**Background**
A small workshop builds flying prototypes to order for firms that develop passenger air taxis. The next one is a 1:6 electric air taxi that takes off and lands vertically and flies on like an aeroplane. Customers use it to try out flight control, cabin layout and ground handling before they commit to a full-size aircraft. About 12 a year are wanted, often with changes to shape or electronics between customers.

**Goals**
- Carry 0.9 kg of payload in a two-seat cabin that opens on both sides.
- Cruise at 25 m/s with that payload.
- Fly 0.13 h on one charge, at least a third of it in cruise, drawing 1,150 W or less on average.
- Land safely with the payload after any one motor fails.
- Let one person change the battery without tools, with the aircraft standing on the ground.

**Constraints**
- Supply: 22.2 V nominal, to suit the customers' chargers.
- Mass: 10 kg at most, ready to fly with the payload.
- Size with everything turning: 1.5 m long, 2.2 m wide and 0.55 m high, to fit the transport bay.
- Strength: 3 g in flight with the payload.
- Weather: outdoors, dry, 0 to 40 °C.
- No motor may start while the cabin is open.
- One person must be able to make all motors dead by hand, with the hand at least 100 mm clear of every propeller disc in plan. The electronics must stay live for setting up.

## Design

## What the weight asks of the rotors

The mass budget is 6.5 kg empty. The pieces sum to about 6.9 kg and the cables add 0.4 kg, so I size with 7.3 kg empty and 8.2 kg loaded, or 80 N. I also check the drives at the brief's limit of 10 kg, or 98 N.

Two cases rule: hover with one motor out, and 3 g on the wing.

## Six rotors to lift, two to push

| Choice | Taken | Alternative, and why it loses |
|---|---|---|
| Lift rotors | six, 344 mm across | Four can't balance after one fails. Eight put four discs on each boom, 1,376 mm of the 1,500 before any gap. |
| Cruise thrust | two separate pushers | Tilted lift propellers: 4.5 in of pitch at 8,000 rpm gives 15 m/s, short of 25. The pushers' 10 in at 9,000 rpm gives 38 m/s. |
| Trim | canard between the boom noses | A tailplane between the pushers has under 298 mm between their discs. The canard gets 556 mm and ties the booms together. |

The booms stand 600 mm apart. That puts the disc edges 128 mm from the centre line, 14 mm outside the pod's widest line. The stations are 440 mm apart, which leaves 96 mm between discs.

## Thrust and torque at each axis

With a thrust coefficient of 0.085, a lift rotor gives 0.085 × 1.225 × 133.3² × 0.343⁴ = 26 N at 8,000 rpm. Each motor drives its propeller directly, on two 684 ball bearings.

| Axis | Needs | Has |
|---|---|---|
| Lift, hovering at 8.2 kg | 13.3 N, 0.30 N m | 0.42 N m rated |
| Lift, hovering at 10 kg | 16.4 N, 0.37 N m | 0.42 N m rated |
| Lift, four left, 8.2 kg | 20 N, 0.45 N m | 0.58 N m peak |
| Lift, four left, 10 kg | 24.5 N, 0.55 N m | 0.58 N m peak |
| Pusher in cruise | about 0.30 N m (estimate) | 0.42 N m rated |
| Aileron, elevator | 0.06 N m, with full dynamic pressure on the flap at 25 m/s | 0.10 N m rated, 0.25 peak |

When a rotor fails, the opposite one is shut down too. The four that remain can't set yaw apart from roll and pitch, so the pushers must steer. That needs flight tests.

## Wing and spars

Wing and canard have about 0.375 m². At 25 m/s, 10 kg needs a lift coefficient of 98 / (383 × 0.375) = 0.68.

The canard carries about 16 N (estimate), so at 3 g the wing sees 192 N / 0.319 m² = 600 Pa. Two 12 mm aluminium tubes take it:

- **Root:** about 27 N m (estimate) on both spars gives 132 MPa. The main spar alone would see 307 MPa and yield, at about 240.
- **330 mm out**, where the front spar ends: 52 N × 0.27 m = 14 N m on the main spar's 1 mm wall, or 160 MPa.

Four milled fittings tie the spars to the booms and the pod, so the loads of booms and pod bypass the nylon panels.

## Booms that hold six motors straight

Each boom is a 20 × 20 × 1 mm square tube, whose flats set the motors upright. A round tube would need a saddle at each. With front and middle motors at full thrust, the forward wing screw's section sees 16.8 N m. Net of its holes that is about 53 MPa. The front motor's 26 N bends the tube 4.5 mm; a 15 mm tube would bend 11 mm.

A lift mount's M8 stem passes up through the tube's bottom wall into a long capped nut. The nut clamps only the bottom wall, so it can't crush the tube. A 2 mm dowel takes the motor's torque.

The front, middle and tail fairings are bonded to the tube near their front ends and slide elsewhere. From canard to rear joint, 274 mm of front shell moves 87 × 10⁻⁶ × 274 × 20 = 0.5 mm against the tube for 20 °C. The joint has a 1.5 mm gap.

## A pod that opens everywhere

The battery sits in a well in the nose, under a windscreen held by magnets. Payload goes on the seats, about 85 mm ahead of the lift centre. The doors swing 70° on gooseneck hinges, into the middle rotors' discs, so those rotors are first turned along the boom by hand, with the arming key out. Quarter-turn latches lock the doors. A switch senses each latch's steel cam, and the flight board passes no throttle until both are shut.

Windscreen and quarter windows come off while the doors stay locked, so the latch switches alone would let the motors start with the cabin open. Each of these three panes has a Hall switch under it, on at 30 mT and off at 20 mT, and a 6 × 3 mm magnet of 1.2 T, 2 mm from the switch's element. Seated, the pane gives 0.6 × (5 / 5.83 − 2 / 3.61) = 0.18 T; 6 mm off, it gives 0.6 × (11 / 11.4 − 8 / 8.54) = 0.017 T. The flight board asks for all three before a start and ignores them once the motors turn, so a lost pane or a broken lead can't stop them in flight.

The arming key sits in the stern and pulls out aft and down on the centre line, 128 mm from the nearest disc in plan. The electronics' supply branches off ahead of it.

## Flaps and their play

Servo arm, link and horn form a parallelogram with 18 mm arms. Reamed holes leave 0.2 mm of play, or 0.64°, before the servo's own backlash.

## Materials and making

At 12 a year, with changes between customers, moulds for 21 skin shapes don't pay. Laminate would be lighter, but sintered nylon brings ribs, pockets and cable ways in one piece.

| Pieces | Material | Process, and what it asks |
|---|---|---|
| Pod, wing, canard, boom skins, flaps | PA12, painted | sintered; walls 0.8 to 1.1 mm, ways out for powder |
| Skids, seats, console, door frames, key holder | PA12, painted | sintered |
| Windscreen, side panes | polycarbonate | formed and trimmed |
| Chin windows | resin | printed; too curled to form |
| Spars, boom tubes, bushes | aluminium 6061-T6 | cut stock; boom tubes drilled in a jig, canard spar bent once |
| Spar fittings | aluminium 6061-T6 | milled |
| Motor mounts, caps | aluminium 6061-T6 | turned, pusher plugs milled square, anodised |
| Shelf, tray, covers, propeller plates | aluminium 5052-H32 | laser cut; tray bent |
| Floor; cushions | plywood; foam | laser cut |
| Links and hinge rods; pins and hinge bushes | stainless 304; brass C360 | laser cut or cut wire; turned |
| Latch cams | steel DC01, zinc plated | laser cut |
| Circuit boards | FR4 | etched, populated |

Bought: motors, 35 A controllers, propellers, servos, the 8 Ah pack, receivers, sensors, latches, connectors and screws.

## Current and cables

Hovering loaded takes about 1,300 W, or 59 A. The flight board holds all drives to 168 A, under the 175 A fuse and 180 A plugs. Drive cables rise behind the cabin, run between the spars and drop into the booms. Controllers and their plugs lie behind a screwed saddle under the wing.

## Assembly and service

1. Plug the boards on their shelf at the bench, fit shelf and floor, and bond the pod shells.
2. Screw on the skids; fit the seats and console.
3. Thread the wing panels on the spars, bond them, and screw the wing to the pod.
4. Build the booms, bolt them under the wing and fit the saddles.
5. Lower in the canard.
6. Fit battery, doors and glazing, test the directions of turning, then fit the propellers.

Seats, console, booms and canard unscrew again. The quarter windows lift off for the boards.

## Check against the brief

The model doesn't yet have the cut-off switch at a wing tip that this table asks for.

| Target | Verdict |
|---|---|
| 12 a year | the processes suit it: no moulds beyond formers for the panes; the hours for one a month must still be worked out |
| 0.9 kg, two seats, open both sides | seats and doors met: two seats, and a door that swings 70° on each side; lift to be tested, on paper 0.30 of 0.42 N m rated, before the loss from covered discs |
| 25 m/s | to be tested; drag is estimated at 12.5 N at 27 m/s, and the two pushers give about 28 N at 30 m/s |
| 0.13 h, 1,150 W average | to be tested; on paper ⅔ × 1,305 + ⅓ × 545 = 1,052 W, or 137 Wh of the 142 that 80% of the pack gives; the electronics take up to 0.9 × 22.2 × 0.13 = 2.6 Wh more, so a lighter airframe or a larger pack must make room for the loss from covered discs |
| One motor out | to be tested; on paper four rotors carry 8.2 kg at 7% over rated torque, and yaw hangs on the pushers; a failed pusher leaves all six lift rotors to land on |
| Battery without tools | met: magnets, hook-and-loop straps, plugs |
| 22.2 V | met: 6 cells × 3.7 V; customers must be asked whether their chargers take the pack's QS8 and 9-way balance plugs |
| 10 kg | met: about 8.2 kg, plus some 0.15 kg of filler, paint and glue |
| Size | met: 1,278 of 1,500 mm long, 1,966 of 2,200 mm wide, and 461 of 550 mm high with a pusher blade upright |
| 3 g | spars met, 160 MPa of about 240; nylon pod to be tested, its nose may sag 14 mm, so the roof beams must be stiffened until panes and doors stay shut |
| Dry, 0 to 40 °C | to be tested: the middle boom shell grows about 0.5 mm toward a 0.6 mm gap, which must be widened for the sintering tolerance; controller cooling too |
| No start while open | to be tested: latch switches at the doors, Hall switches at windscreen and quarter windows, which on paper see 180 mT with the pane on and 17 mT with it 6 mm off |
| Dead by hand, 100 mm clear, electronics live | key and live electronics met; clearance missed: the line of the pull is 128 mm clear, but a hand 90 mm wide has only about 83 mm beside the rear discs. Before release the drives' supply must get a cut-off switch with its button at a wing tip, 1,966 / 2 − 300 − 172 = 511 mm outside the lift discs, and tests must show that neither switch nor key can open in flight. What breaks the drives' 168 A, where it sits and which way it fails must still be worked out |

Weak spots:
- The empty mass is over its 6.5 kg budget by 0.8 kg, or about 0.95 kg with filler, paint and glue, which must come off unless the budget is raised.
- Hovering throughout with the payload lasts only about 6.5 minutes.
- The stability margin is slim, 5 to 11% of the mean chord (estimate). The neutral point must be worked out more closely before the first flight.
- Wing and canard cover part of the lift discs. No sum here includes that loss, so thrust must be measured on a tether.

design.py (build123d, millimetres) builds the pieces and their assembly, and ends with product, the parts list, where each made piece names the folder of its shop programs. Its other words: bodies: what moves as one, the first standing still; joins: how the copies of a body hold; joints: a tree, each at 0 in the pose drawn; stops: copies that meet at the end of a range; loops: pins that close a linkage; cables: drawn only; order: each copy with the way it comes from, and how far; show: about six seconds of the product at work; carries: the load of its use; yearly: how many are made in a year; spec: the ratings, loads, sizes and flows of such a product; drives: what moves each axis; tools: tool points with their payload; balances: it walks, flies, swims or balances. Part 1 of 4:

FILE: design.py
"""Air taxi, 1:6 flying prototype: six lift rotors and two pushers on twin booms, a high wing and a canard.

x forward, y to the left, z up; x = 0 at the middle lift rotors. Airframe pieces are drawn in these axes.
A side is LEFT (+y) or RIGHT (-y); handed pieces are drawn for the left and mirrored.
"""
import math
from functools import cache

from build123d import *


LEFT, RIGHT = 1, -1
SIDES = (RIGHT, LEFT)
FAR = 1200                                      # reach of a cutting body
SKIN, ROOT_SKIN = 0.8, 1.0                      # wall of wing, canard and booms; of the wing's swept root
RIB, WEB = 1.6, 1.0                             # end ribs and bosses; the webs between them
BOND = 0.2                                      # glue line
SEAM = 0.3                                      # gap beside a pane or cover

# Pod. Rows: x, half width, keel, roof, fullness above and below, height of the widest line.
POD_ROWS = [(-370, 3, 274, 282, 2.2, 2.2, 278), (-360, 14, 246, 294, 2.2, 2.2, 273), (-330, 30, 198, 307, 2.3, 2.2, 260),
            (-280, 49, 134, 319, 2.4, 2.4, 236), (-230, 68, 99, 325, 2.6, 2.6, 206), (-170, 88, 73, 327, 2.7, 2.8, 178),
            (-100, 104, 55, 327, 2.7, 2.9, 160), (-20, 113, 48, 323, 2.7, 3.0, 148), (40, 114, 45, 317, 2.7, 3.1, 142),
            (90, 112, 45, 300, 2.7, 3.1, 136), (150, 106, 45, 266, 2.7, 3.1, 128), (210, 94, 48, 227, 2.7, 2.9, 118),
            (260, 78, 55, 190, 2.6, 2.6, 110), (300, 57, 65, 156, 2.4, 2.4, 104), (325, 38, 75, 130, 2.2, 2.2, 100),
            (339, 19, 86, 113, 2, 2, 99), (344, 3, 97, 101, 2, 2, 99)]
STERN = [(-226, 40), (-246, 112), (-266, 182), (-340, 228), (-390, 272)]     # x, z of the cut-off under the tail
POD_SKIN, POD_WALL = 1.0, 1.5                   # its skin; ledges, console and key holder
POD_SPLIT = 8                                   # joint of the two shells, behind the doors
DECK_Z, DECK_END, DECK_T = 296, -312, 2         # flat seat of the wing
FRAME_DEPTH, FRAME_T, REAR_FRAME_X = 10, 4, -148
BEAM_W, BEAM_DEPTH = 12, 20                     # the pod hangs from two cross beams
ROOF_BEAM_Y, ROOF_BEAM_T = 56, 3                # two beams, as deep, carry the cabin to them, inboard of the finger notches
PILLAR_RIB, PILLAR_END = (15, 20), 215          # from the side glazing's edge
PANE = 1.1
LEDGE, LEDGE_BACK = 5, 4                        # under a pane, and behind the skin beside it
GLAZING_TOP = [(350, 80), (327, 82), (304, 88), (274, 99), (243, 119), (219, 145), (195, 173), (161, 202), (118, 230), (70, 258), (8, 276), (-100, 280), (-236, 272)]
GLAZING_SILL = [(-236, 272), (-224, 246), (-192, 208), (-161, 182), (-132, 165), (-90, 150), (-31, 139), (43, 133), (113, 130), (155, 121), (195, 98), (229, 75), (252, 44)]
DOOR_FRONT = [(160, 108), (212, 166)]           # the door's front edge
KEEL_STRIP = 6                                  # half width, between the chin windows
SCREEN_AT, SCREEN_RAKE = (166, 0, 229), 31
SCREEN_EDGE = [(172, 0), (167, 33), (149, 54), (115, 66), (70, 71), (-20, 72), (-100, 70), (-140, 63), (-161, 42), (-168, 0)]     # down the slope, y
HUMP_X, HUMP_TOP, HUMP_D = -16, 335, (28, 38)   # over the satellite aerial
HUMP_BLEND = (23, 320)                          # radius and height at which its foot runs out in the roof

# Doors, hinged along the front pillars
DOOR_AXIS = ((86, 82.5, 261), (170, 83, 207))   # the left one, through both hinges
DOOR_SWING, DOOR_GAP, DOOR_LEAN = 70, 2.5, 26
DOOR_FRAME_W, DOOR_FRAME_T = 11, 4.5
NECK_R, NECK_T, NECK_W, NECK_SPOKE = 21.5, 6, 12, 262   # gooseneck: inner radius, section, angle of its spoke
NECK_HUB, SPOKE_FACE, CHEEK_T, CHEEK_X = 3.2, 2, 6, (-17, 12)
CATCH, CATCH_D, MAGNET_T = (40, 105, 146), 8, 3     # face of the door's magnet, which keeps it shut until it is latched
LATCH, LATCH_BARREL, LATCH_FLANGE = (26, 114, 165), (10, 12), (14, 1)       # quarter-turn latch, under its flange: diameter, length
SPINDLE_D, SPINDLE_SQUARE, LATCH_WING, LATCH_TURN = 7, 4.5, (16, 4, 8), 90
CAM_REACH, CAM_W, CAM_T = 16.5, 9, 1.5          # its cam turns behind the frame between the shells
# A switch senses the mild steel cam there. It is sure to 0.81 x 3 = 2.4; the cam's play and both sintered pieces leave a gap of 0.4 to 1.9
LATCH_SWITCH, SWITCH_GAP, SWITCH_Z = (8, 8, 20), 1, 149

# The windscreen lifts off its magnets for the battery, and the quarter windows for the boards; each has a finger notch
WINDOW_MAGNETS, WINDOW_MAGNET_D = [(-3, 149), (-3, 265), (-148, 187), (-212, 262)], 6       # x, z
SCREEN_MAGNETS = [(135, 52), (-35, 64), (-120, 59)]         # down the slope, y
NOTCH_D, WINDOW_NOTCH, SCREEN_NOTCH = 16, (-68, 280), (-164, 30)
# A Hall switch in the pod sees one more magnet on each of these panes; its element lies 2 from the magnet
WINDOW_SWITCH, SCREEN_SWITCH = (-3, 185), (-156, -30)       # x, z; down the slope, y
PANE_SWITCH, SWITCH_WAY = (4, 3, 1.5), 2.6      # its size; the hole for its lead

# The arming key is sunk in the middle of the stern and pulls out aft and down. Its whole way lies on the centre line,
# 128 from the lift rotors' discs in plan, over 100 under them, and 149 from the pushers' discs
KEY_RING, KEY_FINGER, KEY_PLAY = (26, 5), (25, 18), 0.4     # length and thickness of its ring; the ring's hole; its play in the holder
HOLDER_FLANGE, HOLDER_SCREWS, HOLDER_PAD = (50, 46, 2), (-17.5, 17.5), 4.5      # the socket's holder unscrews from outside, with its leads
LAMP_Y, LAMP_SINK, LAMP_D = -32, 5, 5           # in the stern's own axes: to the left of the key

# Under the floor
FLOOR_Z, FLOOR_T, SHELF_T = 115, 2, 1.5
KEEL_Y, KEEL_X = 42, (-186, 232)
FLOOR_SCREWS = [(x, y) for x in (20, 214) for y in (-KEEL_Y, KEEL_Y)]
SHELF_SCREWS = [(x, y) for x in (-172, 0) for y in (-KEEL_Y, KEEL_Y)]
JOINT_DOWELS = [(y, 100) for y in (-104, 104)]
DRIVER_HOLE = 10                                # in the belly, under each wing screw; they also drain and vent the pod

# The battery lies in the nose, in a well under the windscreen, and lifts straight out
BATTERY, BATTERY_X, WELL_Y = (170, 65, 52), 215, 37
TRAY_Z, TRAY_X, TRAY_SIDE_X = 75, (132, 296), (138, 282)
TRAY_RIBS, TRAY_SCREW_Y = (142, 209, 276), 20
TRAY_SCREWS = [(x, y) for x in TRAY_RIBS[::2] for y in (-TRAY_SCREW_Y, TRAY_SCREW_Y)]
TRAY_T, TRAY_SIDE, TRAY_BEND, CUSHION_T, SIDE_CUSHION = 1, 22, 1, 4, (146, 21, 1.5)
PACK_STOP_T, PACK_STOP_Z, PACK_PLAY = 2, 100, 1
STRAPS, STRAP_W, STRAP_T = (175, 243), 20, 1.2

# Cabin
SEAT_X, SEAT_Y, SEAT_W = 54, 46, 66
SEAT_LINE = [(72, 30), (4, 22), (-20, 112), (-24, 148)]     # x, z from the seat's foot
SEAT_WALL, BOLSTER = 1.2, 8
SEAT_SCREWS, SEAT_RUNNER = [(22, 0), (58, 0)], 20
FOOT_GRIP, BOSS_DEPTH = 2, 13                   # seats and console are screwed from above, through the floor into bosses of the pod
CONSOLE_X, CONSOLE_W, CONSOLE_TOP = (57, 127), 23, 190      # between the seats; it lifts out with the battery's sockets and their leads
CONSOLE_SCREWS, CONSOLE_HOOK = [(51, -7.5), (51, 7.5)], (2, 6)      # its front hooks under the floor: thickness, reach
CONSOLE_SLOT = (10, 148, 182)                   # in its back, for the leads: width, from, to
PACK_PLUG_Z, BALANCE_X, BALANCE_SINK = 164, 80, 5
RADAR, RADAR_AT, RADAR_WINDOW = (30, 30, 10), (34, -66), 22         # behind the right seat; it looks down through the floor and the belly

# Boards and their plugs (reference, x, y from the board's centre, turn)
BOARD_T, STANDOFF, DAMPER = 1.6, 8, (8, 12)
POWER_X, POWER_SIZE, FLIGHT_X, FLIGHT_SIZE, BOARD_EDGE = -46, (84, 122), -147, (56, 76), 5
POWER_PLUG, KEY_PLUG = ("J1", 30, 5, 90), ("J17", 9, 3, 90)
MOTOR_PLUGS = [(f"J{3 + 4 * i + k}", -8 - 9 * k, 12 * side, 90 * side) for i, side in enumerate(SIDES) for k in range(4)]
LINK_PLUGS = [("J11", -37, 32, 90), ("J1", -22, 0, 90)]
THERMISTOR_PLUG, LAMP_PLUG = ("J12", 26, 55, 0), ("J2", 13, 55, 0)
SERVO_PLUGS = [(f"J{13 + 2 * i + k}", 13 + 13 * k, -57 + 12 * i, 0) for i in (0, 1) for k in (0, 1)]
SIGNAL_PLUGS = {**{port: (f"J{2 + 3 * i + k}", 12 * (k - 1), 33 * way, 0) for i, (way, ports) in enumerate(
    ((-1, ("DOOR_L", "RADIO", "STOP")), (1, ("DOOR_R", "RADAR", "GNSS")))) for k, port in enumerate(ports)}, "AIRSPEED": ("J8", 23, -9, 90), "SCREEN": ("J9", -12, 22, 0)}
PLUG_SIZES = {"power": (35, 16, 45), "key": (41, 19, 45), "motor": (15.6, 5.6, 18), "link": (22, 5.5, 9), "signal": (10, 4.6, 8), "phase": (11.5, 5, 20),
              "servo": (8, 4.6, 14), "balance": (25, 6, 14), "thermistor": (4.5, 3.5, 6)}
# The pack has QS8 and the key's loop QS10, so that the key can't short the pack and the board's two plugs can't be swapped
POLE, CONTACT_D = {"power": 8.5, "key": 10.5}, {"power": 8, "key": 10}      # a pole from the middle, and its contact
CONTACT, SHROUD, SOCKET_LENGTH = 12, 1.2, 22    # depth of a contact; wall round the male half's pins
POWER_PINS, KEY_PINS = ([(-POLE[kind], 7), (POLE[kind], 7)] for kind in ("power", "key"))       # place, hole
MOTOR_PINS = [(-5.3, 2), (-0.3, 2), (3.9, 0.9), (6, 0.9)]   # XT30 2+2
FUSE = ("F1", 20, -33, 0)                       # bolted on two terminals
FUSE_PITCH, FUSE_STRIP, FUSE_BODY, FUSE_BOLT = 30, (41, 12, 0.8), (16, 12, 8), 5        # ISO 8820-5 SF30 (MIDI)
TERMINAL, TERMINAL_THREAD, TERMINAL_GRID, TERMINAL_PIN, TERMINAL_HOLE = (10, 10, 9), 8, (2.54, 2.54, 4, 4), (1, 1, 3.5), 1.5
RADIO, RADIO_AT, AERIAL = (26, 15, 6), (-103, 50), (50, 10, 1.5)
GNSS = (25, 8)

# Skids: each is one flat loop that leans inward.
SKID_Y, SKID_SPLAY, SKID_T, SKID_BAR, SKID_EDGE = 143, 45, 8, 9, 3
SKID_ENDS, LEG_FEET = (-152, 149), (-131, 130)  # x of the legs' outer and inner edges at the bar
LEG_TOPS = [((-127, 101), (-80, 94)), ((141, 83), (205, 94))]     # x, and length up the leg, of both edges at the belly
LEG_LENGTH, SOCKET_WALL = 117, 3                # to the floor of the socket
LEG_SCREWS = (-114, -92, 157, 189)
LEG_WALL, LEG_SOLID, LEG_BOSS = 1.5, 24, (8, 12)    # the legs are hollow above their feet; width and depth of a screw's boss

# Wing. Rows: y, leading edge x and z, trailing edge x and z, thickness, camber.
WING_ROOT_ROWS = [(0, -24, 317, -302, 320, 30, 13), (45, -16, 312, -298, 320, 30, 15), (72, -22, 313, -290, 321, 29, 14),
                  (102, -41, 320, -279, 323, 28, 10), (136, -59, 326, -271, 324.5, 26.5, 7), (170, -69, 328.5, -268, 325, 26, 5.5)]
WING_TIP_ROW = (925, -157, 329.6, -268, 331.5, 16, 3)       # 2 degrees of wash-out
PANEL_JOINTS = (170, 530, 890)
WINGLET_BEND, WINGLET_CANT, WINGLET_RISE = 30, 53, 53
WINGLET_EDGES = [(-166, -270), (-180, -274), (-233, -289)]      # x of both edges: in the bend, after it, at the top
WINGLET_WALL, WINGLET_SOLID = 1.1, 48           # it is hollow to so far under its top
WINGLET_DRAIN = (4.5, -243.5, 333)              # diameter, x and z of the powder's way out behind the aileron's rod
WING_DOWELS, WING_DOWEL = (9, -226), (3, 12)    # at the outer joints: behind the leading edge, and x; diameter, length
GLUE_PORT = 2                                   # up to the spars at the hidden ribs, filled afterwards
PROBE_AT, PROBE_MAST, PROBE_TUBE = (650, 329), (14, 6, 33), (4, 70)     # y and top of the pitot probe under the left wing
TRAILING_EDGE = 1.0
HOLLOW_CHORD = 0.95                             # share of the wing's chord that is hollow

# Booms
BOOM_Y, BOOM_Z, BOOM_R = 300, 310, 21
ROTOR_PITCH = 440
STATIONS = (ROTOR_PITCH, 0, -ROTOR_PITCH)
BOOM_NOSE, BOOM_TAIL = 607, -626
BOOM_JOINTS = (586, 250, -64, -290)             # nose cap, front, middle and saddle shells end here
SADDLE_GAP, LAP_GAP, LAP = 0.6, 1.5, 8          # at each end of the saddle; the front shell slides on a lap, whose gap has an elastic filler
SADDLE_FRONT = -30                              # the saddle runs on under the middle shell's crown, past the motors' plugs
BOOM_TAPER = [(BOOM_TAIL, 17), (-530, 19.6), (-440, BOOM_R), (470, BOOM_R), (545, 19.8), (586, 17.4)]     # x, radius
SWELL, SWELL_LENGTH = 7, 64                     # each side of a lift motor
PEDESTAL_Z, PEDESTAL_FLARE = 282, (23, 24)      # its lip; radii at the boom's keel and inside the boom
SHELL_FLOAT = 1.5                               # round a cap's sleeve, and round the top of a bell, which turns inside the lip
PEDESTAL_VENT = (12, 5.5)                       # fore and aft, for the motor's cooling air
LEAD_SLOT = (26, 8.4)                           # under the boom's tail, where the pusher's wires go in
CAP_Z, CAP_D, CAP_H = 332, 20, 3.5

# Canard
CANARD_APEX, CANARD_INCIDENCE, CANARD_SWEEP = (619, 0, 313), 4.5, 7
CANARD_CHORD, CANARD_T, CANARD_CAMBER = 102, 13.5, 1
CANARD_SPAN = 278                               # centre to the boom's pad
CANARD_SCREWS = (-51, -95)                      # behind the apex
BUSH_D, BUSH_WALL = 6, 0.9                      # through the boom, round each of these screws

# Propellers. Rows: radius, chord, blade angle, thickness, lead of the front edge.
ROTOR_ROWS = [(7, 13, 0, 3.4, 6.5), (18, 13, 6, 3.4, 6.5), (27, 18, 20, 3, 8), (38, 30, 25, 2.8, 11), (60, 30, 19, 2.4, 11),
              (100, 25, 12, 2, 9.5), (136, 18, 9, 1.6, 7), (163, 11, 7, 1.3, 3.5), (172, 5, 7, 1.1, -1)]
PUSHER_ROWS = [(7, 9, 0, 3.4, 4.5), (16, 10, 20, 3.4, 5), (30, 16, 38, 3, 7), (55, 23, 35, 2.6, 10), (85, 22, 25, 2.2, 9.5),
               (120, 15, 19, 1.7, 6.5), (144, 9, 16, 1.3, 4), (151, 5, 15, 1.1, 1)]
HUB_D, HUB_T = 20, 4
ROTOR_TIP = (10, 3)                             # a lift blade's tip turns up: over this length, by so much
ROTOR_ANGLES = {RIGHT: (4, 4, -10), LEFT: (0, -13, 3)}
PUSHER_ANGLES = {RIGHT: 3, LEFT: 7}

# Spars and fittings
SPAR_D, SPAR_Z, LEAD_IN = 12, 332, 0.8
FRONT_SPAR_WALL, MAIN_SPAR_WALL, SPAR_CHAMFER = 1.5, 1, 0.5
FRONT_SPAR_X, MAIN_SPAR_X, FRONT_SPAR_END, MAIN_SPAR_END = -120, -175, 330, 914
INNER_RIBS = (207, 244, BOOM_Y - 19, FRONT_SPAR_END - 6, 375, 426, 478)     # close where the wing is lifted by hand
OUTER_RIBS = (620, 668, 760, 845)               # between the two that are glued to the spar
FITTING_W, FITTING_END, FITTING_WALL, FITTING_Y = 10, 11, 2, 22
FITTING_SCREWS = (-104, -191)
# Both ends of each fitting sit in a pocket of the wing, which holds it in place and square while the glue cures.
# Pockets, prints and glue lines put the pod's screws 1.4 off pitch at worst, which the bushes' bores take up
POCKET, POCKET_PLAY = 9, 0.2                    # length; play a side
WING_BUSH_D, WING_BUSH_WALL = 7, 0.8
DUCT_X, DUCT = (FRONT_SPAR_X + MAIN_SPAR_X) / 2, (34, 11)       # cable way between the spars
LEAD_X, LEAD_WAY = -208, (24, 7)                # cable way behind the main spar
CROWN_Z = 318                                   # above this the boom's skin is part of the wing
SADDLE_SCREWS, SADDLE_VENTS = (-62, -260), range(-172, -120, 8)
RIVET_NUT, RIVET_FLANGE, SADDLE_GRIP = (5, 7.5), (7, 0.8), 2
CANARD_SPAR_D, CANARD_SPAR_WALL, CANARD_SPAR_AT, CANARD_SPAR_LEG, CANARD_SPAR_BEND = 8, 1, 18, 262, 40
TUBE, TUBE_WALL, TUBE_X = 20, 1, (-614, 581)
TUBE_TOP = BOOM_Z + TUBE / 2

# Control surfaces. The servo's arm, the link and the horn make a parallelogram under the skin
AILERON_HINGE, AILERON_Y = (-236, 600, 331.2), (560, 875)       # hinge line at the horn
AILERON_RISE = 0.4                              # degrees: the hinge line follows the wash-out
ELEVATOR_HINGE, ELEVATOR_Y = (-66.5, 222, 0.8), (16, 272)       # along the swept leading edge
AILERON_ROD, ELEVATOR_ROD, ROD_D = (548, 939), (10, 287), 2
AILERON_THROW, ELEVATOR_THROW = 20, 25
NOSE_R, COVE, END_GAP, KNUCKLE_R, KNUCKLE_W = 4, 0.6, 0.5, 2.4, 4
# Free play: 2 x 0.04 in the hinge's bushes and 4 x 0.03 at the pins, all in reamed holes, is 0.2 on a horn of 18, or 0.64 degrees
HINGE_BUSH, HINGE_PLAY = (4, 4), 0.04           # diameter, length; at each end of a surface and beside it, glued in while on the rod
HORN, HORN_T, LINK, LINK_T, LINK_PLAY = 18, 2.5, 30, 1, 0.2
PIN_D, PIN_COLLAR, PIN_PLAY, PIN_HEAD, PIN_TIP = 2, 3, 0.03, (4, 1), 0.8
CLIP_GROOVE, CLIP_D, CLIP_T = 1.5, 4, 0.4        # DIN 6799 1.5
HORN_FLOAT = 0.45                               # before the clip's groove: 0.3 for the sintered horn, 0.12 for its paint
SERVO, SERVO_NOSE, SERVO_STEP, SERVO_PLAY = (23.5, 17, 8), 6, 2.5, 0.35
SERVO_PLUG_AT = (28, 24)                        # x, and y of its near end: it lies on the cover beside the servo
COVER_X, COVER_Y, COVER_T = (10.5, 39), (-10.5, 42), 1
COVER_SCREWS = [(18, -6.5), (18, 37)]

# Drive units: z points from the propeller to the motor, from the motor's foot.
BELL_D, BELL_Z, BOSS_D, BOSS_Z = 38, (-7.5, -25.5), 17, -29.5
STACK, COIL_HEAD = 15, 1.3                      # height of the stator's iron, and of the coils over it
FOOT_D, FOOT_T, FOOT_PCD, SHAFT_D = 27, 5, 19, 4        # motor foot: four M3 on a 19 circle
BEARING_Z = (-5, -22)                           # two 684
PROP_SCREWS, PLATE_T = 12, 1.5                  # propeller seat: two M3, 12 apart
MOUNT_T, MOUNT_SINK = 6.5, 3.5
STEM_D, STEM_TOP, STEM_THREAD, CLOCK_PIN = 8, 23.5, 10, 9.5
CAP_RELIEF, CAP_THREAD, CAP_DRILL = (8.4, 3.5), 19, (6.8, 27)
SLEEVE_D, SLEEVE_PLAY, SPANNER_R = 12, 0.05, 8
SPIGOT, SPIGOT_D, SPIGOT_NOSE, SPIGOT_SCREWS = 22, 21, 2.2, (6, 16)     # a pusher's square plug: length, turned diameter, lead-in
ESC = (30, 5.5, 12)
ESC_AT = [(-80, 1), (-80, -1), (-216, -1), (-216, 1)]       # under the saddle: x, and outboard or inboard of the tube
BOOM_PLUG_AT = (-140, -7)                       # x, z of the elevator lead's plug, inboard of the tube


# ---------------------------------------------------------------- helpers

def sin(degrees):
    return math.sin(math.radians(degrees))


def cos(degrees):
    return math.cos(math.radians(degrees))


def between(a, b, share):
    return tuple(u + (v - u) * share for u, v in zip(a, b))


def blend(rows, count, steep=1.0):
    """Rows at even steps, on curves that pass through the given rows and never overshoot them."""
    steps = [math.hypot(b[0] - a[0], steep * max(abs(v - u) for u, v in zip(a[1:], b[1:]))) for a, b in zip(rows, rows[1:])]
    rates = [[(v - u) / h for u, v in zip(a, b)] for a, b, h in zip(rows, rows[1:], steps)]
    slopes = [rates[0], *([2 * p * q / (p + q) if p * q > 0 else 0 for p, q in zip(a, b)] for a, b in zip(rates, rates[1:])), rates[-1]]
    out = []
    for i in range(count):
        s, k = i * sum(steps) / (count - 1), 0
        while k < len(steps) - 1 and s > steps[k]:
            s, k = s - steps[k], k + 1
        t, h = s / steps[k], steps[k]
        out.append(tuple((1 + 2 * t) * (1 - t) ** 2 * a + t * (1 - t) ** 2 * h * p + t * t * (3 - 2 * t) * b + t * t * (t - 1) * h * q
                         for a, b, p, q in zip(rows[k], rows[k + 1], slopes[k], slopes[k + 1])))
    return out


def row_at(rows, place):
    """The row at that place, on straight lines between the given ones."""
    for a, b in zip(rows, rows[1:]):
        if place <= b[0] or b is rows[-1]:
            return between(a, b, (place - a[0]) / (b[0] - a[0]))


def block(x=(-FAR, FAR), y=(-FAR, FAR), z=(-FAR, FAR)):
    """A box between limits."""
    low, high = zip(*(sorted(limits) for limits in (x, y, z)))
    return Solid.make_box(*(b - a for a, b in zip(low, high)), Plane(low))


def rod(d, start, end):
    """A cylinder from point to point."""
    way = Vector(end) - Vector(start)
    return Solid.make_cylinder(d / 2, way.length, Plane(start, z_dir=way))


def across(face, y=(-FAR, FAR)):
    """A side view (x, z) drawn out between two values of y."""
    return Solid.extrude(Plane.XZ.offset(-y[0]) * face, (0, y[1] - y[0], 0))


def turned(profile):
    """A body of revolution about z from (radius, z) corners."""
    return Solid.revolve(Face(Wire.make_polygon([(r, 0, z) for r, z in profile])), 360, Axis.Z)


def handed(part, side):
    return part if side == LEFT else part.mirror(Plane.XZ)


def both(half):
    return (-half, half)


def on_slope(low, high, share):
    """On a line of the side view: x up along it, z square to it and forward."""
    (x, z), run, rise = between(low, high, share), high[0] - low[0], high[1] - low[1]
    return Location(Plane((x, 0, z), x_dir=(run, 0, rise), z_dir=(rise, 0, -run)))


# ---------------------------------------------------------------- skins

def oval(x, half, low, high, full_above=2, full_below=2, mid=None, points=32):
    """A section across x; fullness 2 is an ellipse, 3 is nearly square. Its seam lies on the keel."""
    mid = (low + high) / 2 if mid is None else mid
    spots = []
    for k in range(points):
        u, v = sin(360 * k / points), -cos(360 * k / points)
        n, reach = (full_above, high - mid) if v > 0 else (full_below, mid - low)
        r = (abs(u) ** n + abs(v) ** n) ** (-1 / n)
        spots.append((x, half * r * u, mid + reach * r * v))
    return Wire([Edge.make_spline(spots, periodic=True, parameters=list(range(points + 1)))])


@cache
def pod_loft(depth=0.0):
    """The pod's skin, or the surface that lies so deep under it."""
    rows, sections = blend(POD_ROWS, 44), []
    for k, (x, half, low, high, *rest) in enumerate(rows):
        a, b = rows[max(k - 1, 0)], rows[min(k + 1, len(rows) - 1)]
        side, keel, roof = (depth * math.hypot(1, (b[i] - a[i]) / (b[0] - a[0])) for i in (1, 2, 3))
        if depth == 0 or min(half - side, rest[2] - low - keel, high - roof - rest[2]) > 3:
            sections.append(oval(x, half - side, low + keel, high - roof, *rest))
    return Solid.make_loft(sections)


@cache
def pod_body(depth=0.0):
    stern = Face(Wire.make_polygon([*STERN, (-FAR, STERN[-1][1]), (-FAR, STERN[0][1])]))
    if depth:
        stern = Face(stern.outer_wire().offset_2d(depth, Kind.INTERSECTION))
    return pod_loft(depth).cut(across(stern))


def camber_line(share):
    """Height of the mean line, 1 at its crest at 40% of the chord."""
    return 1 - ((share - 0.4) / (0.4 if share < 0.4 else 0.6)) ** 2


def airfoil(chord, thick, camber, wall=0.0, drop=0.0, last=1.0):
    """A NACA four-digit section in the xz plane: nose at the origin, tail toward -x and lower by drop.
    With a wall it is the room inside, which ends at the share `last` of the chord."""
    def spot(share, way):
        half = 5 * thick * (0.2969 * share ** 0.5 - 0.126 * share - 0.3516 * share ** 2 + 0.2843 * share ** 3 - 0.1036 * share ** 4)
        return Vector(-chord * share, 0, camber * camber_line(share) - drop * share + way * (half + share * TRAILING_EDGE / 2))

    count, spots = 11, []
    for k in range(-count, count + 1):
        at = lambda j: spot(last * (1 - cos(75 * min(abs(j), count) / count)) / (1 - cos(75)), math.copysign(1, j))
        run = (at(k + 0.05) - at(k - 0.05)).normalized()
        spots.append(at(k) + Vector(-run.Z, 0, run.X) * wall)
    return Wire([Edge.make_spline(spots, parameters=list(range(len(spots)))), Edge.make_line(spots[-1], spots[0])])


def wing_section(row, wall=0.0):
    y, x0, z0, x1, z1, thick, camber = row
    return Pos(x0, y, z0) * airfoil(x0 - x1, thick, camber, wall, z0 - z1, HOLLOW_CHORD if wall else 1)


def wing_row(y):
    return row_at([WING_ROOT_ROWS[-1], WING_TIP_ROW], y)


def wing_panel(y0, y1, wall=0.0):
    return Solid.make_loft([wing_section(wing_row(y), wall) for y in (y0, y1)], ruled=True)


@cache
def wing_root(wall=0.0):
    """The middle of the wing, whose leading edge sweeps forward and down into the roof."""
    rows = [(-r[0], *r[1:]) for r in WING_ROOT_ROWS[:0:-1]] + WING_ROOT_ROWS
    return Solid.make_loft([wing_section(r, wall) for r in blend(rows, 21, 0)])


def winglet_body(wall=0.0):
    """From the last joint round the bend to the top of the winglet. With a wall it is the room inside."""
    y, x0, z0, x1, z1, thick, camber = WING_TIP_ROW
    bend = WINGLET_BEND * math.radians(WINGLET_CANT)
    rows = [(PANEL_JOINTS[2] - y, *wing_row(PANEL_JOINTS[2])[1:]), (0, *WING_TIP_ROW[1:])]
    for run, (front, back), t in zip((bend / 2, bend, bend + WINGLET_RISE), WINGLET_EDGES, (0.85, 0.68, 0.35)):
        rows.append((run, front, z0, back, z0 - (z0 - z1) * t, thick * t, camber * t))
    sections = []
    for run, *rest in blend(rows, 15, 0):
        if wall and run > bend + WINGLET_RISE - WINGLET_SOLID:
            break
        cant = math.degrees(min(max(run, 0), bend) / WINGLET_BEND)
        flat = wing_section((min(run, 0) + max(run - bend, 0), *rest), wall)
        sections.append(Pos(0, y, z0 + WINGLET_BEND) * Rot(cant, 0, 0) * Pos(0, 0, -z0 - WINGLET_BEND) * flat)
    return Solid.make_loft(sections, ruled=wall > 0)


def boom_body(x0, x1, wall=0.0):
    """A length of boom about its own axis, swelling at the lift motors."""
    taper, sections, count = blend(BOOM_TAPER, 200, 0), [], round((x1 - x0) / 14)
    for k in range(count + 1):
        x = x0 + (x1 - x0) * k / count
        r, off = row_at(taper, x)[1] - wall, min(abs(x - s) for s in STATIONS)
        sections.append(oval(x, r + SWELL * cos(90 * min(off / SWELL_LENGTH, 1)) ** 2, -r, r, points=20))
    return Solid.make_loft(sections)


def pedestal(wall=0.0):
    """The flared foot under a boom, from which a lift motor hangs."""
    low, lip, (waist, top) = PEDESTAL_Z - BOOM_Z, BELL_D / 2 + SHELL_FLOAT + SKIN, PEDESTAL_FLARE
    flank = Edge.make_three_point_arc((lip - 1.2 * wall, 0, low - wall), (waist - wall, 0, low + 9), (top - wall, 0, low + 24))
    rest = Wire.make_polygon([flank @ 1, (0, 0, low + 24), (0, 0, low - wall), flank @ 0], close=False)
    return Solid.revolve(Face(Wire([flank, *rest.edges()])), 360, Axis.Z).rotate(Axis.Z, 45)


CANARD = Pos(CANARD_APEX) * Rot(0, -CANARD_INCIDENCE, 0)
SWEPT = Rot(0, 0, CANARD_SWEEP)                 # its y runs along the left leading edge


def canard_body(y0=0, y1=CANARD_SPAN, wall=0.0):
    """The left half, in the canard's own axes."""
    along = Vector(-sin(CANARD_SWEEP) / cos(CANARD_SWEEP), 1, 0)
    return Solid.extrude(Pos(along * y0) * Face(airfoil(CANARD_CHORD, CANARD_T, CANARD_CAMBER, wall, last=0.88 if wall else 1)), along * (y1 - y0))


# ---------------------------------------------------------------- glazing outlines

def grown(face, by):
    return Face(face.outer_wire().offset_2d(by, Kind.ARC))


@cache
def side_glazing():
    """Quarter window, door and chin window together, seen from the side."""
    chin = Wire.make_polygon([GLAZING_SILL[-1], (GLAZING_TOP[0][0], GLAZING_SILL[-1][1]), GLAZING_TOP[0]], close=False)
    return Face(Wire([Edge.make_spline([Vector(p) for p in GLAZING_TOP]), Edge.make_spline([Vector(p) for p in GLAZING_SILL]), *chin.edges()]))


@cache
def pane_outline(which):
    foot, head = between(*DOOR_FRONT, -2), between(*DOOR_FRONT, 5)
    zone = {"quarter": [(-FAR, foot[1]), (POD_SPLIT, foot[1]), (POD_SPLIT, head[1]), (-FAR, head[1])],
            "door": [(POD_SPLIT, foot[1]), foot, head, (POD_SPLIT, head[1])],
            "chin": [foot, (FAR, foot[1]), (FAR, head[1]), head]}[which]
    return (side_glazing() & Face(Wire.make_polygon(zone))).faces()[0]


SCREEN = Plane(SCREEN_AT, x_dir=(cos(SCREEN_RAKE), 0, -sin(SCREEN_RAKE)), z_dir=(sin(SCREEN_RAKE), 0, cos(SCREEN_RAKE)))


def screen_outline(by=0.0):
    edge = Edge.make_spline([Vector(p) for p in SCREEN_EDGE + [(u, -v) for u, v in SCREEN_EDGE[-2:0:-1]]], periodic=True)
    spots = [edge @ (k / 48) + (edge % (k / 48)).cross(Vector(0, 0, 1)) * by for k in range(48)]
    return Face(Wire([Edge.make_spline(spots, periodic=True)]))


def screen_prism(by=0.0):
    return Solid.extrude(SCREEN.offset(-28) * screen_outline(by), SCREEN.z_dir * 90)


def pane_of(prism, axes=Location()):
    """The skin within a prism, as thick as a pane."""
    with BuildPart() as pane:
        add(axes * pod_loft())
        add(axes * prism, mode=Mode.INTERSECT)
        add(axes * pod_loft(PANE), mode=Mode.SUBTRACT)
    return pane.part


def blade(rows, hand, tip=None):
    """One blade along x. It pulls toward +z as it turns about z, right-handed if hand is 1."""
    sections = []
    for r, chord, angle, thick, lead in blend(rows, 16, 2):
        rise = tip[1] * max(1 - (rows[-1][0] - r) / tip[0], 0) ** 2 if tip else 0
        flat = Pos(lead, 0, 0) * airfoil(chord, thick, 0.025 * chord * min(angle / 10, 1))
        sections.append(Pos(r, 0, rise) * Rot(angle, 0, 0) * Rot(0, 0, 90) * flat)
    solid = Solid.make_loft(sections)
    return solid if hand > 0 else solid.mirror(Plane.XZ)


# ---------------------------------------------------------------- pod

def skid_place(side):
    """x along the skid, y up its legs."""
    rest = SKID_EDGE * (1 - sin(SKID_SPLAY)) + (SKID_T / 2 - SKID_EDGE) * cos(SKID_SPLAY)
    return Pos(0, side * SKID_Y, rest) * Rot(90 + side * (90 - SKID_SPLAY), 0, 0)


def door_hinge(k):
    """The upper or lower hinge of the left door: z up the axis, y out through the pillar, x away from the door."""
    way = (Vector(DOOR_AXIS[1]) - Vector(DOOR_AXIS[0])).normalized()
    return Location(Plane(DOOR_AXIS[k], x_dir=way.cross(Vector(0, 1, 0)), z_dir=-way)) * Rot(0, 0, -DOOR_LEAN)


def mirrored(solids):
    return [*solids, *(s.mirror(Plane.XZ) for s in solids)]


def cradle():
    """Ribs and bosses under the battery's tray, and a stop at each end of the pack."""
    back, front = (BATTERY_X + x for x in both(BATTERY[0] / 2 + PACK_PLAY))
    return [*[block((x - RIB / 2, x + RIB / 2), both(KEEL_Y), (0, TRAY_Z)) for x in TRAY_RIBS],
            *[rod(8, (x, y, 0), (x, y, TRAY_Z)) for x, y in TRAY_SCREWS],
            block((back - PACK_STOP_T, back), both(KEEL_Y), (0, PACK_STOP_Z)), block((front, front + PACK_STOP_T), both(FAR), (0, PACK_STOP_Z))]


def leg_tongues(margin, top):
    return [skid_place(LEFT) * block((a[0] - margin, b[0] + margin), (60, top), both(SKID_T / 2 + margin)) for a, b in LEG_TOPS]


@cache
def pod_room():
    """All that is hollow in the pod: what is taken from it stays as ledges, frames, beams and sockets."""
    ledge = pod_loft(PANE + BOND + POD_WALL)
    with BuildPart() as room:
        add(pod_body(POD_SKIN))
        add(block((DECK_END - DECK_T, POD_SPLIT + FRAME_T / 2), z=(DECK_Z - DECK_T, FAR)), mode=Mode.SUBTRACT)
        for prism in (across(grown(side_glazing(), LEDGE_BACK)), screen_prism(LEDGE_BACK)):
            add(prism.cut(ledge), mode=Mode.SUBTRACT)
        for x, t in ((POD_SPLIT, 2 * FRAME_T), (REAR_FRAME_X, FRAME_T)):
            add(block((x - t / 2, x + t / 2)).cut(pod_loft(FRAME_DEPTH)), mode=Mode.SUBTRACT)
        foot, head = between(*DOOR_FRONT, -0.1), between(*DOOR_FRONT, 1.1)
        post = Face(Wire.make_polygon([(x + dx, z) for (x, z), dx in ((foot, -2), (foot, FRAME_T), (head, FRAME_T), (head, -2))]))
        add(across(post).cut(pod_loft(FRAME_DEPTH)), mode=Mode.SUBTRACT)
        near, far = (across(grown(side_glazing(), by)) for by in PILLAR_RIB)
        add((far & block((POD_SPLIT, PILLAR_END), z=(DOOR_FRONT[1][1], FAR))).cut(near).cut(pod_loft(FRAME_DEPTH)), mode=Mode.SUBTRACT)
        add([block((x - BEAM_W / 2, x + BEAM_W / 2), z=(DECK_Z - BEAM_DEPTH, FAR)) for x in FITTING_SCREWS], mode=Mode.SUBTRACT)
        with BuildPart(mode=Mode.PRIVATE) as keel:
            add(block(KEEL_X, (KEEL_Y - WEB / 2, KEEL_Y + WEB / 2), (0, FLOOR_Z)))
            add([rod(26, (x, 0, 88), (x, 60, 88)) for x in (-58, -24, 48, 94, 132)], mode=Mode.SUBTRACT)
            add([rod(8, (x, y, 0), (x, y, FLOOR_Z)) for x, y in FLOOR_SCREWS + SHELF_SCREWS if y > 0])
            add([block(((a[0] + b[0] - RIB) / 2, (a[0] + b[0] + RIB) / 2), (KEEL_Y, 200), (0, 100)) for a, b in LEG_TOPS])
            add(leg_tongues(SOCKET_WALL, LEG_LENGTH + SOCKET_WALL))
        add(mirrored([keel.part]), mode=Mode.SUBTRACT)
        add(cradle(), mode=Mode.SUBTRACT)
    return room.part


@cache
def pod_shell():
    seat = pod_loft(PANE + BOND)
    mullion = block((REAR_FRAME_X - LEDGE, REAR_FRAME_X + LEDGE))
    with BuildPart() as pod:
        add(pod_body())
        add(block((DECK_END, POD_SPLIT), z=(DECK_Z, FAR)), mode=Mode.SUBTRACT)
        add(pod_room(), mode=Mode.SUBTRACT)
        # Recesses for the panes, and the openings within their ledges
        for side in SIDES:
            add(across(side_glazing(), (side * KEEL_STRIP, side * 200)).cut(seat), mode=Mode.SUBTRACT)
        add(screen_prism().cut(seat), mode=Mode.SUBTRACT)
        add(screen_prism(-LEDGE), mode=Mode.SUBTRACT)
        add(across(grown(pane_outline("quarter"), -LEDGE)).cut(mullion), mode=Mode.SUBTRACT)
        add(across(grown(pane_outline("door"), -LEDGE)), mode=Mode.SUBTRACT)
        chin = grown(pane_outline("chin"), -LEDGE)
        add(mirrored([across(chin, (KEEL_Y + 8, 200))]), mode=Mode.SUBTRACT)
        # Skid sockets, with a way for the driver through the keel beams
        add(mirrored(leg_tongues(BOND, LEG_LENGTH)), mode=Mode.SUBTRACT)
        for d, start in ((3.4, LEG_LENGTH - 1), (8, LEG_LENGTH + SOCKET_WALL)):
            add(mirrored([skid_place(LEFT) * rod(d, (x, start, 0), (x, 155, 0)) for x in LEG_SCREWS]), mode=Mode.SUBTRACT)
        add([rod(2.3, (x, y, FLOOR_Z), (x, y, FLOOR_Z - 10)) for x, y in FLOOR_SCREWS + SHELF_SCREWS], mode=Mode.SUBTRACT)
        add([rod(3 + SEAM, (POD_SPLIT - 6, y, z), (POD_SPLIT + 6, y, z)) for y, z in JOINT_DOWELS], mode=Mode.SUBTRACT)
    return pod.part


def hinge_fork():
    """Two cheeks for a gooseneck, and between them the pad that its spoke meets when the door is wide open."""
    half = NECK_W / 2 + SEAM
    with BuildPart() as fork:
        add(block(CHEEK_X, (-NECK_HUB - 1.3, 12), both(half + CHEEK_T)))
        add(Rot(0, 0, NECK_SPOKE - DOOR_SWING) * block(both(30), (-SPOKE_FACE, 30), both(half)), mode=Mode.SUBTRACT)
        add(block((-NECK_HUB, NECK_HUB + 2), (-12, SPOKE_FACE), both(half)), mode=Mode.SUBTRACT)
        add(rod(PIN_D + BOND, (0, 0, -30), (0, 0, 30)), mode=Mode.SUBTRACT)
    return fork.part


def on_pane(start, way):
    """On the inside of a pane, behind a glue line; z points into the pod."""
    point, normal = pod_loft(PANE).find_intersection_points(Axis(start, way))[0]
    return Location(Plane(point - normal * BOND / 2, z_dir=-normal))


@cache
def window_magnets(side):
    return [on_pane((x, side * 200, z), (0, -side, 0)) for x, z in WINDOW_MAGNETS]


@cache
def screen_magnets(side):
    return [on_pane(SCREEN.from_local_coords((u, side * v, 80)), -SCREEN.z_dir) for u, v in SCREEN_MAGNETS]


@cache
def pane_switches():
    """Behind the right and left quarter windows, and under the windscreen."""
    x, z = WINDOW_SWITCH
    return [*[on_pane((x, side * 200, z), (0, -side, 0)) for side in SIDES], on_pane(SCREEN.from_local_coords((*SCREEN_SWITCH, 80)), -SCREEN.z_dir)]


def magnet_cups(places, spread=mirrored):
    """On both sides of the pod: the cups, and their bores."""
    cup = rod(16, (0, 0, 0.8), (0, 0, 2 * MAGNET_T + POD_WALL))
    bore = rod(11, (0, 0, -1), (0, 0, MAGNET_T)).fuse(rod(WINDOW_MAGNET_D + SEAM, (0, 0, 0), (0, 0, 2 * MAGNET_T)))
    return [spread([place * shape for place in places]) for shape in (cup, bore)]


def switch_cups(places):
    """The same for the panes' switches, at these places only and with a way out for the lead."""
    cups, bores = magnet_cups(places, list)
    return cups, [*bores, *[place * rod(SWITCH_WAY, (0, 0, MAGNET_T), (0, 0, 3 * MAGNET_T)) for place in places]]


CAM_Y = LATCH[1] - LATCH_BARREL[1] - 0.2        # the cam's outer face
SWITCH_Y = CAM_Y - CAM_T - SWITCH_GAP           # the face of its switch


def latch_keeper():
    """The land that the cam turns behind, and under it the seat of the switch."""
    x, frame, z = (POD_SPLIT, POD_SPLIT + LEDGE), LATCH[1] - FRAME_DEPTH / 2, LATCH[2]
    with BuildPart() as keeper:
        add(block(x, (CAM_Y + SEAM, frame), (z - CAM_W, z + CAM_W)))
        add(block(x, (SWITCH_Y, frame), (SWITCH_Z - 3, z - CAM_W / 2 - 2)))
        add(block((POD_SPLIT, POD_SPLIT + LATCH_SWITCH[0]), (SWITCH_Y - LATCH_SWITCH[1], SWITCH_Y), (SWITCH_Z - 3, SWITCH_Z)))
    return keeper.part


SEAT_BOSSES = [(SEAT_X + x, side * SEAT_Y + y) for side in SIDES for x, y in SEAT_SCREWS]
CABIN_SCREWS = SEAT_BOSSES + CONSOLE_SCREWS


def cabin_bosses():
    """On the keel beams for the seats, and on a web between them for the console."""
    z, x = (FLOOR_Z - BOSS_DEPTH, FLOOR_Z), CONSOLE_SCREWS[0][0]
    return [block((x - RIB, x + RIB), both(KEEL_Y), z), *[rod(8, (*p, z[0]), (*p, z[1])) for p in CONSOLE_SCREWS],
            *[rod(10, (*p, z[0]), (*p, z[1])) for p in SEAT_BOSSES]]


def make_pod_front():
    skin = pod_loft(POD_SKIN / 2)
    with BuildPart() as pod:
        add(pod_shell())
        add(block((POD_SPLIT, FAR)), mode=Mode.INTERSECT)
        # Hinge forks, up to the door's recess and into the skin beside it
        recess = across(side_glazing()).cut(pod_loft(PANE + BOND + POD_WALL / 2))
        add(mirrored([((door_hinge(k) * hinge_fork()) & skin).cut(recess) for k in (0, 1)]))
        add(mirrored([door_hinge(k) * rod(2 * (NECK_HUB + SEAM), *[(0, 0, z) for z in both(NECK_W / 2 + SEAM)]) for k in (0, 1)]), mode=Mode.SUBTRACT)
        # Catches behind the sills, and the latches' keepers
        (x, y, z), half = CATCH, CATCH_D / 2 + 2
        catch = block((x - half, x + half), (y - 5, y - BOND), (z - 21, z + half)).fuse(block((x - half, x + half), (y - 5, 200), (z - 21, z - 16)) & skin)
        add(mirrored([catch.cut(rod(CATCH_D + SEAM, (x, y, z), (x, y - BOND - MAGNET_T, z))), latch_keeper()]))
        # Cups for the windscreen's magnets, and the bosses under the cabin's screws
        cups, bores = (a + b for a, b in zip(magnet_cups(screen_magnets(LEFT)), switch_cups(pane_switches()[2:])))
        add([*cups, *cabin_bosses()])
        add([*bores, *[rod(2.3, (x, y, FLOOR_Z), (x, y, FLOOR_Z - 10)) for x, y in CABIN_SCREWS]], mode=Mode.SUBTRACT)
        notch = SCREEN * rod(NOTCH_D, (*SCREEN_NOTCH, -28), (*SCREEN_NOTCH, 60))
        add([notch, *[rod(2.3, (x, y, TRAY_Z), (x, y, TRAY_Z - 10)) for x, y in TRAY_SCREWS]], mode=Mode.SUBTRACT)
    return pod.part


WING_POSTS = [(x, y) for x in FITTING_SCREWS for y in both(FITTING_Y)]
WING_GRIP = TUBE_TOP - DECK_Z + BEAM_DEPTH
STERN_FACE = on_slope(*STERN[1:3], 0.5)         # z points into the pod
HOLDER_SLEEVE = tuple(size + 2 * (KEY_PLAY + POD_WALL) for size in PLUG_SIZES["key"][:2])

def make_pod_rear():
    with BuildPart() as pod:
        add(pod_shell())
        add(block((-FAR, POD_SPLIT)), mode=Mode.INTERSECT)
        # A roof beam on each side, from the rear cross beam to a knee in the frame between the shells
        under_deck = (DECK_Z - BEAM_DEPTH, DECK_Z - DECK_T / 2)
        beam = block((FITTING_SCREWS[1], POD_SPLIT), (ROOF_BEAM_Y, ROOF_BEAM_Y + ROOF_BEAM_T), under_deck)
        knee = block((POD_SPLIT - FRAME_T, POD_SPLIT), (ROOF_BEAM_Y, FAR), under_deck) & pod_loft(FRAME_DEPTH / 2)
        add(mirrored([beam.fuse(knee)]))
        # Posts under the wing's fittings, and cups for the quarter windows' magnets
        cups, bores = (a + b for a, b in zip(magnet_cups(window_magnets(LEFT)), switch_cups(pane_switches()[:2])))
        add([*cups, *[rod(WING_BUSH_D + 4, (x, y, DECK_Z), (x, y, TUBE_TOP)) for x, y in WING_POSTS]])
        add([*bores, *[rod(WING_BUSH_D + 2 * BOND, (x, y, TUBE_TOP), (x, y, TUBE_TOP - WING_GRIP - 1)) for x, y in WING_POSTS]], mode=Mode.SUBTRACT)
        # Cable ways and lightening holes in the deck, and ways for the driver to the shelf's screws
        with BuildSketch(Plane.XY.offset(DECK_Z + 1)):
            with Locations((DUCT_X, 0)):
                RectangleRounded(56, 40, 8)
            with Locations((-50, 0)):
                RectangleRounded(84, 100, 14)
            with Locations((-232, 0)):
                RectangleRounded(62, 56, 10)
            with Locations(*SHELF_SCREWS):
                Circle(3.5)
        extrude(amount=-FRAME_DEPTH, mode=Mode.SUBTRACT)
        # Ways for the driver to the wing's screws, and the windows' finger notches
        x, z = WINDOW_NOTCH
        add([*[rod(DRIVER_HOLE, (*post, 0), (*post, FLOOR_Z)) for post in WING_POSTS], *mirrored([rod(NOTCH_D, (x, 70, z), (x, 200, z))])], mode=Mode.SUBTRACT)
        # A pad behind the stern for the key's holder, which lies flush in it, and the lamp's boss
        long, wide, t = HOLDER_FLANGE
        add([STERN_FACE * shape for shape in (block(both(long / 2 + 2), both(wide / 2 + 2), (POD_SKIN / 2, HOLDER_PAD)),
                                              rod(LAMP_D + 4, (0, LAMP_Y, POD_SKIN / 2), (0, LAMP_Y, LAMP_SINK)),
                                              *[rod(8, (0, y, POD_WALL), (0, y, t + 10)) for y in HOLDER_SCREWS])])
        add([STERN_FACE * shape for shape in (Pos(0, 0, -1) * make_case((long + 2 * SEAM, wide + 2 * SEAM, t + 1), 3 + SEAM),
                                              block(*[both(size / 2 + SEAM) for size in HOLDER_SLEEVE], (0, 2 * HOLDER_PAD)),
                                              rod(LAMP_D + BOND, (0, LAMP_Y, -1), (0, LAMP_Y, LAMP_SINK)),
                                              *[rod(2.3, (0, y, 0), (0, y, t + 10)) for y in HOLDER_SCREWS])], mode=Mode.SUBTRACT)
    return pod.part


def make_key_holder():
    """A flanged sleeve with the key's socket at its bottom; the socket's back stands on z = 0."""
    (long, wide, high), t = PLUG_SIZES["key"], HOLDER_FLANGE[2]
    with BuildPart() as holder:
        with BuildSketch(Plane.XY.offset(-POD_WALL)):
            Rectangle(*HOLDER_SLEEVE)
        extrude(amount=high + POD_WALL)
        with BuildSketch(Plane.XY.offset(high)):
            RectangleRounded(*HOLDER_FLANGE[:2], 3)
            with Locations(*[(0, y) for y in HOLDER_SCREWS]):
                Circle(1.7, mode=Mode.SUBTRACT)
        extrude(amount=-t)
        add([block(both(long / 2 + KEY_PLAY), both(wide / 2 + KEY_PLAY), (SOCKET_LENGTH - CONTACT - 1, high)),
             block(both(long / 2 + BOND), both(wide / 2 + BOND), (0, high)),
             block(both(long / 2 - 2), both(wide / 2 - 2), (-POD_WALL, 0))], mode=Mode.SUBTRACT)
        mouth = max(holder.faces().sort_by(Axis.Z)[-1].inner_wires(), key=lambda wire: wire.length)
        chamfer(mouth.edges(), LEAD_IN)
    return holder.part


def make_wing_bush():
    """Takes a wing screw's clamping force, so that the nylon post doesn't creep."""
    return make_round_stock(WING_BUSH_D, WING_GRIP, WING_BUSH_WALL)


def make_windscreen():
    """Lying as on its forming tool."""
    return pane_of(screen_prism(-SEAM), SCREEN.location.inverse())


def door_outline(inset):
    """Along the pillar the door stands further in, so that its edge can swing out."""
    outline = grown(pane_outline("door"), -inset)
    return (outline & (Pos(-DOOR_GAP * sin(SCREEN_RAKE), -DOOR_GAP * cos(SCREEN_RAKE)) * grown(side_glazing(), 0.1 - inset).fuse(
        Face(Wire.make_polygon([(-FAR, 0), (DOOR_FRONT[0][0], 0), (DOOR_FRONT[0][0], 150), (-FAR, 150)]))).faces()[0])).faces()[0]


def side_pane_outline(which):
    return door_outline(SEAM) if which == "door" else grown(pane_outline(which), -SEAM)


@cache
def side_pane(which):
    return pane_of(across(side_pane_outline(which), (KEEL_STRIP + SEAM, 200)))


def make_quarter_window(side):
    return handed(side_pane("quarter"), side)


def latch_hole(play):
    x, y, z = LATCH
    return rod(LATCH_BARREL[0] + play, (x, y - 20, z), (x, y + 5, z))


def make_door_window(side):
    with BuildPart() as window:
        add(side_pane("door"))
        add(latch_hole(2 * BOND), mode=Mode.SUBTRACT)
    return handed(window.part, side)


def make_chin_window(side):
    return handed(side_pane("chin"), side)


@cache
def door_frame():
    outer, inner = pod_loft(PANE + BOND), pod_loft(PANE + BOND + DOOR_FRAME_T)
    x, y, z = CATCH
    with BuildPart() as neck:
        with BuildSketch():
            with BuildLine():
                CenterArc((0, 0), NECK_R + NECK_T, 150, NECK_SPOKE - 150)
                PolarLine((0, 0), NECK_R + NECK_T, 150)
                PolarLine((0, 0), NECK_R + NECK_T, NECK_SPOKE)
            make_face()
            Circle(NECK_R, mode=Mode.SUBTRACT)
            with Locations(Rot(0, 0, NECK_SPOKE)):
                Polygon((0, -SPOKE_FACE), (NECK_R + 1, -SPOKE_FACE), (NECK_R + NECK_T, 0), (NECK_R + 2, NECK_T - SPOKE_FACE),
                        (8, NECK_T - SPOKE_FACE), (0, NECK_HUB - 0.2), align=None)
            Circle(NECK_HUB)
            Circle((PIN_D + SEAM) / 2, mode=Mode.SUBTRACT)
        extrude(amount=NECK_W / 2, both=True)
    with BuildPart() as frame:
        add(across(door_outline(LEDGE + 1), (60, 200)).cut(across(door_outline(LEDGE + 1 + DOOR_FRAME_W))))
        add(inner, mode=Mode.SUBTRACT)
        add(rod(2 * NECK_R - 1, between(*DOOR_AXIS, -1), between(*DOOR_AXIS, 2)), mode=Mode.SUBTRACT)
        add([door_hinge(k) * neck.part for k in (0, 1)])
        add([rod(CATCH_D + 4, (x, y, z), (x, 200, z)), rod(LATCH_BARREL[0] + 5, Vector(LATCH) - Vector(0, LATCH_BARREL[1] - 1, 0), LATCH)])
        add(outer, mode=Mode.INTERSECT)
        add([rod(CATCH_D + SEAM, (x, y - 1, z), (x, y + MAGNET_T, z)), latch_hole(SEAM)], mode=Mode.SUBTRACT)
    return frame.part


def make_door_frame(side):
    return handed(door_frame(), side)


def make_latch_cam():
    with BuildPart() as cam:
        with BuildSketch():
            with Locations((-CAM_REACH / 2, 0)):
                SlotCenterToCenter(CAM_REACH, CAM_W)
            Rectangle(SPINDLE_SQUARE + 0.1, SPINDLE_SQUARE + 0.1, mode=Mode.SUBTRACT)
        extrude(amount=CAM_T)
    return cam.part


TRAY_Y = BATTERY[1] / 2 + TRAY_BEND             # inside of its sides
TRAY_SLOTS = [(x, 0) for x in STRAPS]
TRAY_SLOT = (44, 34)


def make_tray():
    """Battery tray; its sides keep a burning pack off the keel beams."""
    with BuildPart() as tray:
        with BuildSketch(Plane.YZ.offset(TRAY_SIDE_X[0])) as section:
            Rectangle(2 * (TRAY_Y + TRAY_T), TRAY_SIDE, align=(Align.CENTER, Align.MIN))
            fillet(section.vertices().group_by(Axis.Y)[0], TRAY_BEND + TRAY_T)
            with Locations((0, TRAY_T + TRAY_SIDE)):
                RectangleRounded(2 * TRAY_Y, 2 * TRAY_SIDE, TRAY_BEND, mode=Mode.SUBTRACT)
        extrude(amount=TRAY_SIDE_X[1] - TRAY_SIDE_X[0])
        with BuildSketch():
            with Locations((sum(TRAY_X) / 2, 0)):
                RectangleRounded(TRAY_X[1] - TRAY_X[0], 2 * (TRAY_Y - 4), 4)
        extrude(amount=TRAY_T)
        with BuildSketch():
            with Locations(*TRAY_SCREWS):
                Circle(1.7)
            with Locations(*TRAY_SLOTS):
                RectangleRounded(*TRAY_SLOT, 8)
        extrude(amount=TRAY_T, mode=Mode.SUBTRACT)
    return tray.part


def make_cushion():
    """Foam between the tray and the pack's soft pouch."""
    with BuildPart() as cushion:
        with BuildSketch():
            with Locations((BATTERY_X, 0)):
                RectangleRounded(BATTERY[0], BATTERY[1] - 2, 4)
            with Locations(*TRAY_SLOTS):
                RectangleRounded(*TRAY_SLOT, 8, mode=Mode.SUBTRACT)
            with Locations(*TRAY_SCREWS):
                Circle(4, mode=Mode.SUBTRACT)
        extrude(amount=CUSHION_T)
    return cushion.part


def make_side_cushion():
    """Squeezed by a third between the pack and a side of the tray."""
    with BuildPart() as cushion:
        with BuildSketch():
            RectangleRounded(*SIDE_CUSHION[:2], 2)
        extrude(amount=SIDE_CUSHION[2])
    return cushion.part


def make_floor():
    """It is forked round the battery's well, and has a window for the radar. No lead or unit lies under it."""
    with BuildPart() as floor:
        with BuildSketch() as plan:
            edge = [(POD_SPLIT + 6, 94), (150, 90), (KEEL_X[1], 70), (KEEL_X[1], WELL_Y), (CONSOLE_X[1] - CONSOLE_HOOK[0] - BOND, WELL_Y)]
            Polygon(*[(x, -y) for x, y in edge], *edge[::-1], align=None)
            fillet(plan.vertices(), 4)
            with Locations(*FLOOR_SCREWS, *CABIN_SCREWS):
                Circle(1.7, mode=Mode.SUBTRACT)
            with Locations(RADAR_AT):
                RectangleRounded(RADAR_WINDOW, RADAR_WINDOW, 4, mode=Mode.SUBTRACT)
        extrude(amount=FLOOR_T)
    return floor.part


def board_holes(size):
    return [(u * (size[0] / 2 - BOARD_EDGE), v * (size[1] / 2 - BOARD_EDGE)) for u in (-1, 1) for v in (-1, 1)]


BOARD_POSTS = [(x + u, v) for x, size in ((POWER_X, POWER_SIZE), (FLIGHT_X, FLIGHT_SIZE)) for u, v in board_holes(size)]


def make_shelf():
    """Carries the power board on clinched standoffs and the flight board on silicone mounts. The drivers of the rear skid screws and the front wing screws pass through its middle window."""
    with BuildPart() as shelf:
        with BuildSketch() as plan:
            edge = [(POD_SPLIT - 14, 32), (POD_SPLIT - 2, 32), (POD_SPLIT - 2, 63), (-120, 63), (-180, 50)]
            Polygon(*edge, *[(x, -y) for x, y in edge[::-1]], align=None)
            fillet(plan.vertices(), 4)
            with Locations(*SHELF_SCREWS):
                Circle(1.7, mode=Mode.SUBTRACT)
            with Locations(*BOARD_POSTS):
                Circle(2.1, mode=Mode.SUBTRACT)
            for x, size in ((POWER_X, (56, 72)), (sum(LEG_SCREWS[:2]) / 2, (30, 72)), (FLIGHT_X, (36, 48))):
                with Locations((x, 0)):
                    RectangleRounded(*size, 4, mode=Mode.SUBTRACT)
        extrude(amount=SHELF_T)
    return shelf.part


def make_board(size):
    with BuildPart() as board:
        with BuildSketch():
            RectangleRounded(*size, 3)
            with Locations(*board_holes(size)):
                Circle(1.6, mode=Mode.SUBTRACT)
        extrude(amount=BOARD_T)
    return board.part


def make_power_board():
    with BuildPart() as board:
        add(make_board(POWER_SIZE))
        for parts, pins in (([POWER_PLUG], POWER_PINS), ([KEY_PLUG], KEY_PINS), (MOTOR_PLUGS, MOTOR_PINS)):
            for along, d in pins:
                with Locations(*[(x + along * cos(turn), y + along * sin(turn), BOARD_T) for _, x, y, turn in parts]):
                    Hole(d / 2)
        with Locations(*[(FUSE[1] + x, FUSE[2], BOARD_T) for x in both(FUSE_PITCH / 2)]):
            with GridLocations(*TERMINAL_GRID):
                Hole(TERMINAL_HOLE / 2)
    return board.part


def make_flight_board():
    return make_board(FLIGHT_SIZE)


def seat_side(depth):
    """The seat's side view, so deep in front of its back line."""
    front = [(x + depth * dx, z + depth * dz) for (x, z), (dx, dz) in zip(SEAT_LINE, ((-0.1, 1), (0.8, 1.1), (1, 0.2), (1, 0.1)))]
    with BuildSketch() as side:
        Polygon(*SEAT_LINE[::-1], *front, align=None)
        fillet([v for v in side.vertices() if v.X < 20 and 20 < v.Y < 120], 12)
    return side.sketch.faces()[0]
